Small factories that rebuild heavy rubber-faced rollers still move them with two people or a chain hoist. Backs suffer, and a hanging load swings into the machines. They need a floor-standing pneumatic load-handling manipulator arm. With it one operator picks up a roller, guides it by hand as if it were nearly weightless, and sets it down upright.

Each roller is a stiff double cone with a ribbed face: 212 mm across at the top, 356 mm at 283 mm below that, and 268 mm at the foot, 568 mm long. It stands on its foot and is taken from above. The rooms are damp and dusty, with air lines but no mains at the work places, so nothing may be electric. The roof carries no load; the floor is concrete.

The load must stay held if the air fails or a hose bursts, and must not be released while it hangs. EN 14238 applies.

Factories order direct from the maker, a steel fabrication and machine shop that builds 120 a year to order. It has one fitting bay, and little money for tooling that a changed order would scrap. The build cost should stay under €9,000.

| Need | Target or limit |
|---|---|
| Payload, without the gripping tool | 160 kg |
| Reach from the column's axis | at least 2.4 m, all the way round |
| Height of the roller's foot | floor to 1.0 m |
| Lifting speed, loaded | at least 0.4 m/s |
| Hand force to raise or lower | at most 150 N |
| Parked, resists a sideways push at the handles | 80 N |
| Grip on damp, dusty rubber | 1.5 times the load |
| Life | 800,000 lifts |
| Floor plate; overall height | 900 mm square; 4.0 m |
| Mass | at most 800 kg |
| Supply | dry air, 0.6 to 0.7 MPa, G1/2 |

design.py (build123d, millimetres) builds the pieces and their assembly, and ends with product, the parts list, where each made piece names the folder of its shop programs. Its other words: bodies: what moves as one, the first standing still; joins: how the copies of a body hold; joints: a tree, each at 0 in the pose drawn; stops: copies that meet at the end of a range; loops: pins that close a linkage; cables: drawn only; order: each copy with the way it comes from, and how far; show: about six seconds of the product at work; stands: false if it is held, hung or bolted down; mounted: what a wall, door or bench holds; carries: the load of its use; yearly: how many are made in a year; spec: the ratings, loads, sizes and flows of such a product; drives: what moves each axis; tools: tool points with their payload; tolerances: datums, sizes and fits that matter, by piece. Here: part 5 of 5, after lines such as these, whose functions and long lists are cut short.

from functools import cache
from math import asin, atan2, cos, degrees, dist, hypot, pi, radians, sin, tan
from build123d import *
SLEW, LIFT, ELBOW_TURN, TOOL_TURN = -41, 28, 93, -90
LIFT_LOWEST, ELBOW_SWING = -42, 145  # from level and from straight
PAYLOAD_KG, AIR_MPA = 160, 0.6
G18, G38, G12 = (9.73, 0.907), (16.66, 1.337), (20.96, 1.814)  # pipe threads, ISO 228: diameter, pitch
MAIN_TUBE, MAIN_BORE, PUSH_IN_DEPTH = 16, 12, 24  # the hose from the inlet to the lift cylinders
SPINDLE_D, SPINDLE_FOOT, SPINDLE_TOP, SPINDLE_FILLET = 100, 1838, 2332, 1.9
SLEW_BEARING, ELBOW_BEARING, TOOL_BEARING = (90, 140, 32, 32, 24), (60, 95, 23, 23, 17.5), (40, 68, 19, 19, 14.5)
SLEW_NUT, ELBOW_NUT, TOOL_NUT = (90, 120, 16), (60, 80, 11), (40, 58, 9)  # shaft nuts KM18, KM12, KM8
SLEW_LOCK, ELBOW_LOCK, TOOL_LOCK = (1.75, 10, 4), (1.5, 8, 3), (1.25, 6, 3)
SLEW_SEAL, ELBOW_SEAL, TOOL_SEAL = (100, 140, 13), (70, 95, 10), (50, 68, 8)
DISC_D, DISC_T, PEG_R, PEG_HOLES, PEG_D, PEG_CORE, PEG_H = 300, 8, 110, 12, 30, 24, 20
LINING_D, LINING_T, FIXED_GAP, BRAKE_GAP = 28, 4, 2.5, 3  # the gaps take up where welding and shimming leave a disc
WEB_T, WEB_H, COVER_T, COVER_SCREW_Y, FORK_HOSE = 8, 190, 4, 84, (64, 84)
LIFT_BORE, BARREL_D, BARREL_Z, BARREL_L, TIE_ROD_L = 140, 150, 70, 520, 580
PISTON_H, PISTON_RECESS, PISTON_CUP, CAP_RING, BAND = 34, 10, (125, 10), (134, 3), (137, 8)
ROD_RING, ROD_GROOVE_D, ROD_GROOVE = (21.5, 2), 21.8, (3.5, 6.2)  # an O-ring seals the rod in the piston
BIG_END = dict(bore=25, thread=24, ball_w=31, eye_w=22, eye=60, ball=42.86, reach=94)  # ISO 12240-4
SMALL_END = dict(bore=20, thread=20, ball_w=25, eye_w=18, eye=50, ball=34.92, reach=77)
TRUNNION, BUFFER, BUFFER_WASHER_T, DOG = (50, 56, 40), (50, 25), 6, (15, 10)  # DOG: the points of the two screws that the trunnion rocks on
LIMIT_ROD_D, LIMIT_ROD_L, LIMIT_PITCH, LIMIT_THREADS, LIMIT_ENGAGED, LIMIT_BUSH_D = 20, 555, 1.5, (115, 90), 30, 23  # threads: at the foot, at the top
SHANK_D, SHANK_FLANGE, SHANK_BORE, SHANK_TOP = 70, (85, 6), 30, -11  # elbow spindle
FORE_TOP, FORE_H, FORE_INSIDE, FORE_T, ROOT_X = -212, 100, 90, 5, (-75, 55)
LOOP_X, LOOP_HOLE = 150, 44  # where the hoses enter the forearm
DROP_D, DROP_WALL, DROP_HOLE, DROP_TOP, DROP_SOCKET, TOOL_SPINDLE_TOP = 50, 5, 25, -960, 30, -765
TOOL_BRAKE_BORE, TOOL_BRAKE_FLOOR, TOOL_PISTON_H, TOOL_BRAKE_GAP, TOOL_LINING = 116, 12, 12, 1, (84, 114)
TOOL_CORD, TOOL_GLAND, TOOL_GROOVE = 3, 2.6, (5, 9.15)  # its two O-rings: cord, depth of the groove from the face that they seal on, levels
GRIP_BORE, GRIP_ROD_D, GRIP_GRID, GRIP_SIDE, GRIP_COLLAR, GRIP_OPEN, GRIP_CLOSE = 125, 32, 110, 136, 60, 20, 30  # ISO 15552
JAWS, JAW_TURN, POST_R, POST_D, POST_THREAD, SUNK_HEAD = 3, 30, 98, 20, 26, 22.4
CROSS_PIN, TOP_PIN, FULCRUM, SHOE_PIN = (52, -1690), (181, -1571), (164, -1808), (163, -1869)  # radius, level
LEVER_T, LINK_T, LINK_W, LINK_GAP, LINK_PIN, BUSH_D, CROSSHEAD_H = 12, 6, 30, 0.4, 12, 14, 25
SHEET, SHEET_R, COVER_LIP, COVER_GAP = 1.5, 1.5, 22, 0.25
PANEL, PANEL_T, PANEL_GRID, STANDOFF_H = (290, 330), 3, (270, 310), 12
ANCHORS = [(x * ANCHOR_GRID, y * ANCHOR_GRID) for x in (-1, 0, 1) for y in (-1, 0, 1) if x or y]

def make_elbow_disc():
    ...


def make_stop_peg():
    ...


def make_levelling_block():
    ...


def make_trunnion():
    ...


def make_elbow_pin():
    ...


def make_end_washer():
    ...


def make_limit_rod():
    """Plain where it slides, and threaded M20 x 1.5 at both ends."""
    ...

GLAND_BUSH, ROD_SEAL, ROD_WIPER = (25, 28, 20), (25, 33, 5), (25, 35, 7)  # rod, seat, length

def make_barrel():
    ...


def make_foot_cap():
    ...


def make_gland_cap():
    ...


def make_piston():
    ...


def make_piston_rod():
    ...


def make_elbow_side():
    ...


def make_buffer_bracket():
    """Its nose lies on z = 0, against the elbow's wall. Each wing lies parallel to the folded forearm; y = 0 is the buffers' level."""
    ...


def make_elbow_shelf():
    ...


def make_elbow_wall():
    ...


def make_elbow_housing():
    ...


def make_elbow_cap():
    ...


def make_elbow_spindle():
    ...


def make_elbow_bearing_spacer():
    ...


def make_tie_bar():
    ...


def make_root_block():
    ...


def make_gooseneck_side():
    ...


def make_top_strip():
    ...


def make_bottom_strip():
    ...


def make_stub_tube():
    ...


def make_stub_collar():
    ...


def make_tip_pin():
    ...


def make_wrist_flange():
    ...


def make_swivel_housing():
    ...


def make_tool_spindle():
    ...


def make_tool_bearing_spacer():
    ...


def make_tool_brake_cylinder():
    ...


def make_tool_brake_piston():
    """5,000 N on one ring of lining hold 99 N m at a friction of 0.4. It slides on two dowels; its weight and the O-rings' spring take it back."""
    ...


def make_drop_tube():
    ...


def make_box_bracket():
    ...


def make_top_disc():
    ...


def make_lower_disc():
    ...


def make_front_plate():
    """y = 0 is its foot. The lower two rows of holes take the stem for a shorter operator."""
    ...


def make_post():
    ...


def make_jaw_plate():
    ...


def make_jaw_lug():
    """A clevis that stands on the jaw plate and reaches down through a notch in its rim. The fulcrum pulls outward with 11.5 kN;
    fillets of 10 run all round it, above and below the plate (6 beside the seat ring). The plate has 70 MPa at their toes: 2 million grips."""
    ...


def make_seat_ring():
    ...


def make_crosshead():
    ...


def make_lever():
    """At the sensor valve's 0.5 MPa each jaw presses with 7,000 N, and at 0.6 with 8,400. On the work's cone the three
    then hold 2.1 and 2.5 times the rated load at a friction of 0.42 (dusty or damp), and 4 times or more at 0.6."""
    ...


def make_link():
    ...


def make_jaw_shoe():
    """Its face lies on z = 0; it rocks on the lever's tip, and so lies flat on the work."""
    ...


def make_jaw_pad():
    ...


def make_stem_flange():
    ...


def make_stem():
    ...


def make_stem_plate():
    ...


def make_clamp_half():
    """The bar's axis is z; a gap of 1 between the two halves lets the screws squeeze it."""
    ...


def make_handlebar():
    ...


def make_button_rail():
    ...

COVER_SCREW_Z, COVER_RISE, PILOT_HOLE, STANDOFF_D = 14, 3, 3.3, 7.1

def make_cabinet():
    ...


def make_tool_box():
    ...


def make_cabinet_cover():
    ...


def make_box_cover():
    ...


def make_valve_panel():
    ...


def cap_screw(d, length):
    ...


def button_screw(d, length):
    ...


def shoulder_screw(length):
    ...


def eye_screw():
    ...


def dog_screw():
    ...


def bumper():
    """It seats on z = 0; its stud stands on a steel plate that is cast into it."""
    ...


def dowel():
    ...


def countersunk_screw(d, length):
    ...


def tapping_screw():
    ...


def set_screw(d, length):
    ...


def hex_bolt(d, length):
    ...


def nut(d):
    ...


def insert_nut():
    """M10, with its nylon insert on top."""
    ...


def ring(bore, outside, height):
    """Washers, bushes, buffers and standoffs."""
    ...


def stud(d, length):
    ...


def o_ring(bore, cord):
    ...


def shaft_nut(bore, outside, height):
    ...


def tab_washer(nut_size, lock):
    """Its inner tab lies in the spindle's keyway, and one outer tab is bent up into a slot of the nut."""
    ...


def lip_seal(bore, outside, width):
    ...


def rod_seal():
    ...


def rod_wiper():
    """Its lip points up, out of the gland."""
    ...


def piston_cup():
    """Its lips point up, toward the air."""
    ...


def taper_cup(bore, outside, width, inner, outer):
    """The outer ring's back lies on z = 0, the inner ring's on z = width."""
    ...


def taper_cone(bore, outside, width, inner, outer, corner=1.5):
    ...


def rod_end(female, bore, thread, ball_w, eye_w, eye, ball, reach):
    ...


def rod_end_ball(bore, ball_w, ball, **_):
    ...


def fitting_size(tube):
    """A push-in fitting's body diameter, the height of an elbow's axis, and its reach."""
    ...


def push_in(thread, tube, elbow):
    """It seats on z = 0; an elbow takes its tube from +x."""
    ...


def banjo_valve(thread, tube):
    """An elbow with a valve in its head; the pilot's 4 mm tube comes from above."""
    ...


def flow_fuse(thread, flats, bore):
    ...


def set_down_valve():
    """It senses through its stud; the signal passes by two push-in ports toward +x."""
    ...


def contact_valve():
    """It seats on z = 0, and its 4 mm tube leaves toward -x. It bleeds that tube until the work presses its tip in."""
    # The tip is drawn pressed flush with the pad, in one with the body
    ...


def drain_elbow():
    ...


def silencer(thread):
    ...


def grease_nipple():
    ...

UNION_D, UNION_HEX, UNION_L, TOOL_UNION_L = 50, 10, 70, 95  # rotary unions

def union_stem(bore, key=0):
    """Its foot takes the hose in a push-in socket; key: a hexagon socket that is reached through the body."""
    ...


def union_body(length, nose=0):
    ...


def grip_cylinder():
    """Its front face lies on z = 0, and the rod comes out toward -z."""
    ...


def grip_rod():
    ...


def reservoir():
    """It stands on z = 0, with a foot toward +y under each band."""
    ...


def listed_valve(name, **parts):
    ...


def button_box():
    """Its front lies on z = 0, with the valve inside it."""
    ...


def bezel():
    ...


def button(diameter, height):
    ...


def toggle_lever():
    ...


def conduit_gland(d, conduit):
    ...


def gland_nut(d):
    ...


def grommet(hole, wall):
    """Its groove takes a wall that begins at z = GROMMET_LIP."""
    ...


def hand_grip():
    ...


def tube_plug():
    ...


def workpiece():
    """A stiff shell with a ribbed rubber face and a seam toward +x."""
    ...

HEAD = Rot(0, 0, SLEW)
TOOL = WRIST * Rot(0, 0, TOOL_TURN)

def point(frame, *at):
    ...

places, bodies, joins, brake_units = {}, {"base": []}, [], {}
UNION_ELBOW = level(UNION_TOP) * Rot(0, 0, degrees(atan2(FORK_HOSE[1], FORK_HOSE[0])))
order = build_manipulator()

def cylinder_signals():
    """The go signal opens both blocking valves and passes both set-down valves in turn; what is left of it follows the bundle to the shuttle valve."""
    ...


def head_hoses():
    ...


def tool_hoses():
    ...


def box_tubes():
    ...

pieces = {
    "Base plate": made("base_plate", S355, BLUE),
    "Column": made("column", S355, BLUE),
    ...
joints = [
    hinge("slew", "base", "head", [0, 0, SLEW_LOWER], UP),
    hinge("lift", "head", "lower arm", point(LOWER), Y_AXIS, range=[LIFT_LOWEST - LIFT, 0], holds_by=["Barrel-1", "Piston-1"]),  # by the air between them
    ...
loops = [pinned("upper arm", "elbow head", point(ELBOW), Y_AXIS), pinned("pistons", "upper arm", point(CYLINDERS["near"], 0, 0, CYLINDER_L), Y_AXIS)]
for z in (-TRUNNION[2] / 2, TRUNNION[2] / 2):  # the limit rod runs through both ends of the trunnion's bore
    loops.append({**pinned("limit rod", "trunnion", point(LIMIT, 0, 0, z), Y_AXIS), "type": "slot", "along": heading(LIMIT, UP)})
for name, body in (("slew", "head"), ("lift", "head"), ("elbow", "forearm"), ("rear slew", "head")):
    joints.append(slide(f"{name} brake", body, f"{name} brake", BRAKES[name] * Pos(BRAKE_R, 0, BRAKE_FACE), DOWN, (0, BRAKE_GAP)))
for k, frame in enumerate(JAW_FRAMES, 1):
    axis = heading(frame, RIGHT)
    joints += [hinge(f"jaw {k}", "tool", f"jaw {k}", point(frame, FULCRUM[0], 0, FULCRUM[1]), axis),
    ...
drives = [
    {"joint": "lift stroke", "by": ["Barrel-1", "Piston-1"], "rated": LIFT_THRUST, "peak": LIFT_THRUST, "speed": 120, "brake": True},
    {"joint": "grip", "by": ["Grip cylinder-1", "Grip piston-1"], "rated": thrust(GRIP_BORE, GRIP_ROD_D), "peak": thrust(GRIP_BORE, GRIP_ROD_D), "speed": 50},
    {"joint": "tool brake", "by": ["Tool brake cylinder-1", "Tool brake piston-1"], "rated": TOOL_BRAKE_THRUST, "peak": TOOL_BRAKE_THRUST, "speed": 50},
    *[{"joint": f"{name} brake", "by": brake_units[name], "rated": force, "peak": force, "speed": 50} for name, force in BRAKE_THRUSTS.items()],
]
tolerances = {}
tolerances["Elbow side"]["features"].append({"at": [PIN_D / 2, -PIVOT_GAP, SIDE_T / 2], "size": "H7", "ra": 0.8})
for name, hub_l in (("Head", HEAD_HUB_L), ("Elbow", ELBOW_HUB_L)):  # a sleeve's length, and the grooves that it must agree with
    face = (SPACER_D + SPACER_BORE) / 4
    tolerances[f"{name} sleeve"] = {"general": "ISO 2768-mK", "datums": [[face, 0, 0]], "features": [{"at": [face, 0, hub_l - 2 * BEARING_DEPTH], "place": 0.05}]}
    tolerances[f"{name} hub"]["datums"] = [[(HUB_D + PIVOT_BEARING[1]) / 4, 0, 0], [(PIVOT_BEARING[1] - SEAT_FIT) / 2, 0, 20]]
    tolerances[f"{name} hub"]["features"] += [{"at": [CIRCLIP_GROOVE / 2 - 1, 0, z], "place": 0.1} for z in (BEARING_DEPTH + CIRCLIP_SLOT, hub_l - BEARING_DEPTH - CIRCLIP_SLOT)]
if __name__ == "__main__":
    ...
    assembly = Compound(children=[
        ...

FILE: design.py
        *[at * make_end_washer() for at in places["End washer"]],  # End washer
        *[at * cap_screw(12, 30) for at in places["Cap screw M12x30, thread lock"]],  # Cap screw M12x30, thread lock
        *[at * make_levelling_block() for at in places["Levelling block"]],  # Levelling block
        *[at * cap_screw(8, 40) for at in places["Cap screw M8x40"]],  # Cap screw M8x40
        *[at * nut(12) for at in places["Nut M12"]],  # Nut M12
        *[at * hex_bolt(12, 50) for at in places["Hex bolt M12x50"]],  # Hex bolt M12x50
        *[at * make_elbow_housing() for at in places["Elbow housing"]],  # Elbow housing
        *[at * make_elbow_shelf() for at in places["Elbow shelf"]],  # Elbow shelf
        *[at * make_elbow_wall() for at in places["Elbow wall"]],  # Elbow wall
        *[at * make_elbow_side() for at in places["Elbow side"]],  # Elbow side
        *[at * make_buffer_bracket() for at in places["Buffer bracket"]],  # Buffer bracket
        *[at * bumper() for at in places["Elbow buffer, thread lock"]],  # Elbow buffer, thread lock
        *[at * taper_cup(*ELBOW_BEARING) for at in places["Elbow bearing cup"]],  # Elbow bearing cup
        *[at * taper_cone(*ELBOW_BEARING) for at in places["Elbow bearing cone"]],  # Elbow bearing cone
        *[at * lip_seal(*ELBOW_SEAL) for at in places["Elbow seal"]],  # Elbow seal
        *[at * make_elbow_bearing_spacer() for at in places["Elbow bearing spacer"]],  # Elbow bearing spacer
        *[at * make_elbow_disc() for at in places["Elbow disc"]],  # Elbow disc
        *[at * make_stop_peg() for at in places["Stop peg"]],  # Stop peg
        *[at * cap_screw(12, 25) for at in places["Cap screw M12x25, thread lock"]],  # Cap screw M12x25, thread lock
        *[at * ring(PEG_CORE - 0.6, PEG_D, PEG_H) for at in places["Peg sleeve"]],  # Peg sleeve
        *[at * make_elbow_pin() for at in places["Elbow pin"]],  # Elbow pin
        *[at * make_tie_bar() for at in places["Tie bar"]],  # Tie bar
        *[at * cap_screw(10, 25) for at in places["Cap screw M10x25"]],  # Cap screw M10x25
        *[at * make_piston_rod() for at in places["Piston rod"]],  # Piston rod
        *[at * o_ring(*ROD_RING) for at in places["Rod O-ring"]],  # Rod O-ring
        *[at * make_piston() for at in places["Piston"]],  # Piston
        *[at * cap_screw(12, 50) for at in places["Cap screw M12x50, thread lock"]],  # Cap screw M12x50, thread lock
        *[at * piston_cup() for at in places["Piston seal"]],  # Piston seal
        *[at * ring(BAND[0], LIFT_BORE - 0.1, BAND[1]) for at in places["Wear band"]],  # Wear band
        *[at * make_gland_cap() for at in places["Gland cap"]],  # Gland cap
        *[at * rod_seal() for at in places["Rod seal"]],  # Rod seal
        *[at * ring(GLAND_BUSH[0] + 0.05, *GLAND_BUSH[1:]) for at in places["Rod bush"]],  # Rod bush
        *[at * rod_wiper() for at in places["Rod wiper"]],  # Rod wiper
        *[at * o_ring(*CAP_RING) for at in places["Cap seal"]],  # Cap seal
        *[at * flow_fuse(G12[0], 27, 14) for at in places["Flow fuse"]],  # Flow fuse
        *[at * banjo_valve(G12[0], MAIN_TUBE) for at in places["Blocking valve"]],  # Blocking valve
        *[at * set_down_valve() for at in places["Set-down valve"]],  # Set-down valve
        *[at * make_foot_cap() for at in places["Foot cap"]],  # Foot cap
        *[at * flow_fuse(G38[0], 22, 10) for at in places["Breather fuse"]],  # Breather fuse
        *[at * silencer(G38[0]) for at in places["Silencer"]],  # Silencer
        *[at * make_barrel() for at in places["Barrel"]],  # Barrel
        *[at * stud(10, TIE_ROD_L) for at in places["Tie rod"]],  # Tie rod
        *[at * nut(10) for at in places["Nut M10"]],  # Nut M10
        *[at * nut(24) for at in places["Thin nut M24"]],  # Thin nut M24
        *[at * rod_end(False, **BIG_END) for at in places["Foot rod end"]],  # Foot rod end
        *[at * rod_end_ball(**BIG_END) for at in places["Foot rod end ball"]],  # Foot rod end ball
        *[at * rod_end(True, **BIG_END) for at in places["Tail rod end"]],  # Tail rod end

        *[at * rod_end_ball(**BIG_END) for at in places["Tail rod end ball"]],  # Tail rod end ball
        *[at * make_limit_rod() for at in places["Limit rod"]],  # Limit rod
        *[at * nut(20) for at in places["Thin nut M20"]],  # Thin nut M20
        *[at * rod_end(True, **SMALL_END) for at in places["Limit rod end"]],  # Limit rod end
        *[at * rod_end_ball(**SMALL_END) for at in places["Limit rod end ball"]],  # Limit rod end ball
        *[at * ring(21, BUFFER[0], BUFFER_WASHER_T) for at in places["Buffer washer"]],  # Buffer washer
        *[at * ring(LIMIT_ROD_D - 0.4, *BUFFER) for at in places["Limit buffer"]],  # Limit buffer
        *[at * make_trunnion() for at in places["Trunnion"]],  # Trunnion
        *[at * ring(LIMIT_ROD_D + 0.1, LIMIT_BUSH_D + 0.06, TRUNNION[2]) for at in places["Trunnion bush"]],  # Trunnion bush
        *[at * eye_screw() for at in places["Shoulder screw 20x60, thread lock"]],  # Shoulder screw 20x60, thread lock
        *[at * dog_screw() for at in places["Trunnion screw"]],  # Trunnion screw
        *[at * make_cabinet() for at in places["Cabinet"]],  # Cabinet
        *[at * ring(5, STANDOFF_D, STANDOFF_H) for at in places["Standoff"]],  # Standoff
        *[at * grommet(14, SHEET) for at in places["Grommet 14"]],  # Grommet 14
        *[at * grommet(12, SHEET) for at in places["Grommet 12"]],  # Grommet 12
        *[at * grommet(20, SHEET) for at in places["Grommet 20"]],  # Grommet 20
        *[at * reservoir() for at in places["Reservoir"]],  # Reservoir
        *[at * drain_elbow() for at in places["Reservoir elbow"]],  # Reservoir elbow
        *[at * cap_screw(6, 8) for at in places["Cap screw M6x8, thread lock"]],  # Cap screw M6x8, thread lock
        *[at * make_valve_panel() for at in places["Valve panel"]],  # Valve panel
        *[at * listed_valve("Brake check valve") for at in places["Brake check valve"]],  # Brake check valve
        *[at * button_screw(5, 10) for at in places["Button screw M5x10, thread lock"]],  # Button screw M5x10, thread lock
        *[at * listed_valve("Supply valve") for at in places["Supply valve"]],  # Supply valve
        *[at * listed_valve("Check valve") for at in places["Check valve"]],  # Check valve
        *[at * listed_valve("Distributor") for at in places["Distributor"]],  # Distributor
        *[at * listed_valve("Empty regulator", knob=30) for at in places["Empty regulator"]],  # Empty regulator
        *[at * listed_valve("Load regulator", knob=30) for at in places["Load regulator"]],  # Load regulator
        *[at * listed_valve("Selector valve") for at in places["Selector valve"]],  # Selector valve
        *[at * listed_valve("Relay valve") for at in places["Relay valve"]],  # Relay valve
        *[at * listed_valve("Lowering valve") for at in places["Lowering valve"]],  # Lowering valve
        *[at * listed_valve("Back-pressure valve") for at in places["Back-pressure valve"]],  # Back-pressure valve
        *[at * listed_valve("Shuttle valve") for at in places["Shuttle valve"]],  # Shuttle valve
        *[at * listed_valve("Pilot guard") for at in places["Pilot guard"]],  # Pilot guard
        *[at * listed_valve("Brake valve") for at in places["Brake valve"]],  # Brake valve
        *[at * listed_valve("Start timer") for at in places["Start timer"]],  # Start timer
        *[at * make_cabinet_cover() for at in places["Cabinet cover"]],  # Cabinet cover
        *[at * tapping_screw() for at in places["Tapping screw"]],  # Tapping screw
        *[at * make_root_block() for at in places["Root block"]],  # Root block
        *[at * make_top_strip() for at in places["Top strip"]],  # Top strip
        *[at * make_bottom_strip() for at in places["Bottom strip"]],  # Bottom strip
        *[at * make_gooseneck_side() for at in places["Gooseneck side"]],  # Gooseneck side
        *[at * make_stub_tube() for at in places["Stub tube"]],  # Stub tube
        *[at * make_tip_pin() for at in places["Tip pin"]],  # Tip pin
        *[at * make_stub_collar() for at in places["Stub collar"]],  # Stub collar
        *[at * make_wrist_flange() for at in places["Wrist flange"]],  # Wrist flange
        *[at * make_elbow_spindle() for at in places["Elbow spindle"]],  # Elbow spindle
        *[at * grommet(LOOP_HOLE, FORE_T) for at in places["Forearm grommet"]],  # Forearm grommet
        *[at * tab_washer(ELBOW_NUT, ELBOW_LOCK) for at in places["Elbow tab washer"]],  # Elbow tab washer
        *[at * shaft_nut(*ELBOW_NUT) for at in places["Elbow nut, thread lock"]],  # Elbow nut, thread lock
        *[at * make_elbow_cap() for at in places["Elbow cap"]],  # Elbow cap
        *[at * cap_screw(5, 12) for at in places["Cap screw M5x12"]],  # Cap screw M5x12
        *[at * grommet(SHANK_BORE, COVER_T) for at in places["Cap grommet"]],  # Cap grommet
        *[at * make_top_disc() for at in places["Top disc"]],  # Top disc
        *[at * make_drop_tube() for at in places["Drop tube"]],  # Drop tube
        *[at * make_front_plate() for at in places["Front plate"]],  # Front plate
        *[at * make_box_bracket() for at in places["Box bracket"]],  # Box bracket
        *[at * make_tool_spindle() for at in places["Tool spindle"]],  # Tool spindle
        *[at * make_lower_disc() for at in places["Lower disc"]],  # Lower disc
        *[at * grip_cylinder() for at in places["Grip cylinder"]],  # Grip cylinder
        *[at * grip_rod() for at in places["Grip piston"]],  # Grip piston
        *[at * banjo_valve(G12[0], 6) for at in places["Grip check valve"]],  # Grip check valve
        *[at * push_in(G12[0], 6, True) for at in places["Grip elbow"]],  # Grip elbow
        *[at * make_crosshead() for at in places["Crosshead"]],  # Crosshead
        *[at * ring(LINK_PIN, BUSH_D, LEVER_T) for at in places["Pivot bush"]],  # Pivot bush
        *[at * make_link() for at in places["Link"]],  # Link
        *[at * shoulder_screw(25) for at in places["Shoulder screw 12x25"]],  # Shoulder screw 12x25
        *[at * insert_nut() for at in places["Lock nut M10"]],  # Lock nut M10
        *[at * nut(27) for at in places["Thin nut M27, thread lock"]],  # Thin nut M27, thread lock
        *[at * make_post() for at in places["Post"]],  # Post
        *[at * make_jaw_plate() for at in places["Jaw plate"]],  # Jaw plate
        *[at * make_jaw_lug() for at in places["Jaw lug"]],  # Jaw lug
        *[at * make_seat_ring() for at in places["Seat ring"]],  # Seat ring
        *[at * countersunk_screw(10, 50) for at in places["Countersunk screw M10x50, thread lock"]],  # Countersunk screw M10x50, thread lock
        *[at * make_lever() for at in places["Lever"]],  # Lever
        *[at * make_jaw_shoe() for at in places["Jaw shoe"]],  # Jaw shoe
        *[at * shoulder_screw(40) for at in places["Shoulder screw 12x40"]],  # Shoulder screw 12x40
        *[at * make_jaw_pad() for at in places["Jaw pad"]],  # Jaw pad
        *[at * contact_valve() for at in places["Contact valve"]],  # Contact valve
        *[at * cap_screw(6, 25) for at in places["Cap screw M6x25"]],  # Cap screw M6x25
        *[at * make_tool_brake_cylinder() for at in places["Tool brake cylinder"]],  # Tool brake cylinder
        *[at * dowel() for at in places["Dowel 8x14"]],  # Dowel 8x14
        *[at * push_in(G18[0], 8, False) for at in places["Tool brake fitting"]],  # Tool brake fitting
        *[at * make_tool_brake_piston() for at in places["Tool brake piston"]],  # Tool brake piston
        *[at * o_ring(110, TOOL_CORD) for at in places["Brake outer O-ring"]],  # Brake outer O-ring
        *[at * o_ring(DROP_D, TOOL_CORD) for at in places["Brake inner O-ring"]],  # Brake inner O-ring
        *[at * ring(*TOOL_LINING, LINING_T) for at in places["Tool brake lining"]],  # Tool brake lining
        *[at * make_swivel_housing() for at in places["Swivel housing"]],  # Swivel housing
        *[at * grease_nipple() for at in places["Grease nipple"]],  # Grease nipple
        *[at * taper_cup(*TOOL_BEARING) for at in places["Tool bearing cup"]],  # Tool bearing cup
        *[at * taper_cone(*TOOL_BEARING) for at in places["Tool bearing cone"]],  # Tool bearing cone
        *[at * lip_seal(*TOOL_SEAL) for at in places["Tool seal"]],  # Tool seal
        *[at * make_tool_bearing_spacer() for at in places["Tool bearing spacer"]],  # Tool bearing spacer
        *[at * tab_washer(TOOL_NUT, TOOL_LOCK) for at in places["Tool tab washer"]],  # Tool tab washer
        *[at * shaft_nut(*TOOL_NUT) for at in places["Tool nut, thread lock"]],  # Tool nut, thread lock
        *[at * union_stem(16) for at in places["Tool union stem"]],  # Tool union stem
        *[at * union_body(TOOL_UNION_L) for at in places["Tool union body"]],  # Tool union body
        *[at * make_tool_box() for at in places["Tool box"]],  # Tool box
        *[at * conduit_gland(20, 14) for at in places["Conduit gland"]],  # Conduit gland
        *[at * gland_nut(20) for at in places["Gland nut"]],  # Gland nut
        *[at * conduit_gland(25, 16) for at in places["Conduit gland M25"]],  # Conduit gland M25
        *[at * gland_nut(25) for at in places["Gland nut M25"]],  # Gland nut M25
        *[at * listed_valve("Tool distributor") for at in places["Tool distributor"]],  # Tool distributor
        *[at * listed_valve("Grip regulator", knob=30) for at in places["Grip regulator"]],  # Grip regulator
        *[at * listed_valve("Grip valve") for at in places["Grip valve"]],  # Grip valve
        *[at * listed_valve("Grip block") for at in places["Grip block"]],  # Grip block
        *[at * listed_valve("Release block") for at in places["Release block"]],  # Release block
        *[at * listed_valve("Unload valve") for at in places["Unload valve"]],  # Unload valve
        *[at * listed_valve("Sensor valve") for at in places["Sensor valve"]],  # Sensor valve
        *[at * listed_valve("Release timer") for at in places["Release timer"]],  # Release timer
        *[at * make_box_cover() for at in places["Box cover"]],  # Box cover
        *[at * make_stem_flange() for at in places["Stem flange"]],  # Stem flange
        *[at * make_stem() for at in places["Stem"]],  # Stem
        *[at * make_stem_plate() for at in places["Stem plate"]],  # Stem plate
        *[at * cap_screw(8, 20) for at in places["Cap screw M8x20"]],  # Cap screw M8x20
        *[at * make_handlebar() for at in places["Handlebar"]],  # Handlebar
        *[at * make_button_rail() for at in places["Button rail"]],  # Button rail
        *[at * hand_grip() for at in places["Hand grip"]],  # Hand grip
        *[at * tube_plug() for at in places["Tube plug"]],  # Tube plug
        *[at * button_box() for at in places["Button box"]],  # Button box
        *[at * bezel() for at in places["Button bezel"]],  # Button bezel
        *[at * button(28, 12) for at in places["Black button"]],  # Black button
        *[at * button(22, 8) for at in places["White button"]],  # White button
        *[at * toggle_lever() for at in places["Brake lever"]],  # Brake lever
        *[at * button(26, 12) for at in places["Red button"]],  # Red button
        *[at * button(16, 9) for at in places["Grip indicator"]],  # Grip indicator
        *[at * button(40, 16) for at in places["Stop button"]],  # Stop button
        *[at * make_clamp_half() for at in places["Clamp half"]],  # Clamp half
        *[at * cap_screw(6, 50) for at in places["Cap screw M6x50"]],  # Cap screw M6x50
        *[at * cap_screw(10, 40) for at in places["Cap screw M10x40, thread lock"]],  # Cap screw M10x40, thread lock
        *[at * set_screw(8, 25) for at in places["Set screw M8x25"]],  # Set screw M8x25
        *[at * nut(8) for at in places["Nut M8"]],  # Nut M8
        *[at * workpiece() for at in places["Workpiece"]],  # Workpiece
    ])

product = {
    "name": "Pneumatic load-handling manipulator, 160 kg",
    "yearly": 120,
    "pieces": pieces,
    "bodies": bodies,
    "joins": joins,
    "joints": joints,
    "loops": loops,
    "stops": [{"joint": "lift", "at": 0, "between": ["Limit buffer-2", "Trunnion-1"]},
              {"joint": "lift", "at": LIFT_LOWEST - LIFT, "between": ["Limit buffer-1", "Trunnion-1"]},
              *[{"joint": "elbow", "at": side * ELBOW_SWING - ELBOW_TURN, "between": [f"Gooseneck side-{k}", f"Elbow buffer, thread lock-{k}"]} for k, side in ((1, 1), (2, -1))]],
    "drives": drives,
    "tools": [{"on": "Seat ring-1", "at": point(TOOL, 0, 0, SHOE_PIN[1]), "payload_kg": PAYLOAD_KG}],
    # The only supply is dry air, 0.6 to 0.7 MPa, at the G1/2 inlet; lifting at full speed takes 1,200 l/min. Nothing is electric.
    # Shut-off and filter regulator stand on the column. 16 x 12 hose: inlet connector, slew union, check valve, distributor, relay,
    #   lowering valve, cylinders. At full speed it loses 0.016 MPa up to the check valve, 0.018 on to the relay, and 0.01 behind it.
    # Go signal: supply, stop button, brake lever (the white button bridges it while held), bundle, start timer. The timer passes it only
    #   when, for 3 s, the supply valve has seen 0.5 MPa ahead of the check valve and the pilot guard 0.2 MPa at the relay's pilot.
    #   A struck button, the lever, a sagging supply, or a broken go or pilot tube takes it away: the lift is blocked, and all brakes go on.
    # Lift: the selector passes the empty (0.25 MPa) or the load regulator's pressure (set for the work: 0.47 for 160 kg) to the relay's pilot.
    #   It is detented: the load signal sets it, and only air on the free signal resets it, so a broken signal tube leaves the load carried.
    #   The relay feeds each cylinder through a blocking valve, held open by the go signal, and a flow fuse, both screwed into its port.
    #   The fuses there and in the breathers shut at the flow of 0.6 m/s at the tool: a burst hose is cut off at once, too high a load
    #   pressure stops feeding, and an arm that loses its whole load is caught on the air sealed under the pistons within 0.55 m.
    # Grip: both black buttons, through the grip block, set the grip valve. Its air comes from the grip regulator, and the check valve in
    #   the cylinder's port keeps it until the opening line pilots it. Black and red buttons have their air from the stop button.
    # Load signal: supply, the cylinder's end switch, unload valve, sensor valve, selector and indicator. The sensor valve waits for 0.5 MPa
    #   between the closing and the opening line, and the contact valves bleed its outlet until all three pads lie on the work.
    #   If the jaws shut on nothing, the end switch gives the empty signal instead.
    # Lower signal: both red buttons, through the release block, for as long as they are held. It shuts the unload valve, and the lowering
    #   valve cuts the relay off and lets the cylinders down through its orifice: 0.15 m/s at most, and never under 0.18 MPa.
    # Set-down signal: the go signal, passed by both set-down valves only under 0.21 MPa in the cylinders. That is 0.04 under what the empty
    #   tool hangs on, six times the seals' drag: the tool must lean with 300 N on work that stands, whatever that work weighs.
    # Free signal: the set-down or the empty signal, through the shuttle valve. It resets the selector and pilots the release timer,
    #   through which the red buttons' air resets the grip valve. A hanging load, or a blocked lift, cannot be released.
    # Brakes: the brake valve is open without the go signal; the brake check valve keeps their air when the supply is gone.
    #   A stopped lift stands on the air behind the blocking valves; its caliper only keeps the balanced arm from drifting.
    # Bundle of seven tubes (supply, brake air; go, load, lower, empty and free signals): cabinet, upper arm, elbow spindle, gooseneck, tool union, tool box.
    # To make it safe: lower the arm, lock the shut-off, open the reservoir's cock, and bleed the blocking valves and the brake valve by hand.
    "cables": [*head_hoses(), *cylinder_signals(), *tool_hoses(), *box_tubes()],
    "order": order,
    "show": [{"move": {"lift": -57.5, "elbow": -45, "slew": 25}, "seconds": 1.6},
             {"move": {"grip": -GRIP_OPEN}, "seconds": 0.4},
             {"move": {"grip": 0}, "seconds": 0.4},
             {"move": {"lift": -15, "slew": -35, "elbow": -120, "tool": 120}, "seconds": 2},
             {"move": {"lift": 0, "slew": 0, "elbow": 0, "tool": 0}, "seconds": 1.8}],
    "carries": [{"on": [f"Jaw shoe-{k}" for k in range(1, JAWS + 1)], "newtons": round(9.81 * PAYLOAD_KG)}],
    "stands": False,
    "mounted": ["Base plate-1", *[f"Floor anchor-{k}" for k in range(1, len(ANCHORS) + 1)]],
    "spec": {"grams": 610_000, "loads": [{"in": "Barrel-1", "bar": 7}, {"in": "Barrel-2", "bar": 7}], "mates": [["Inlet connector-1", "G1/2"], ["Filter regulator-1", "G1/2"]],
             "flows": [{"of": "air", "bar": 10 * AIR_MPA, "bore": MAIN_BORE, "in": [0, 0, SPINDLE_TOP - 12], "out": point(HEAD * UNION_ELBOW, 32, 0, fitting_size(MAIN_TUBE)[1])}]},
    "tolerances": tolerances,
}
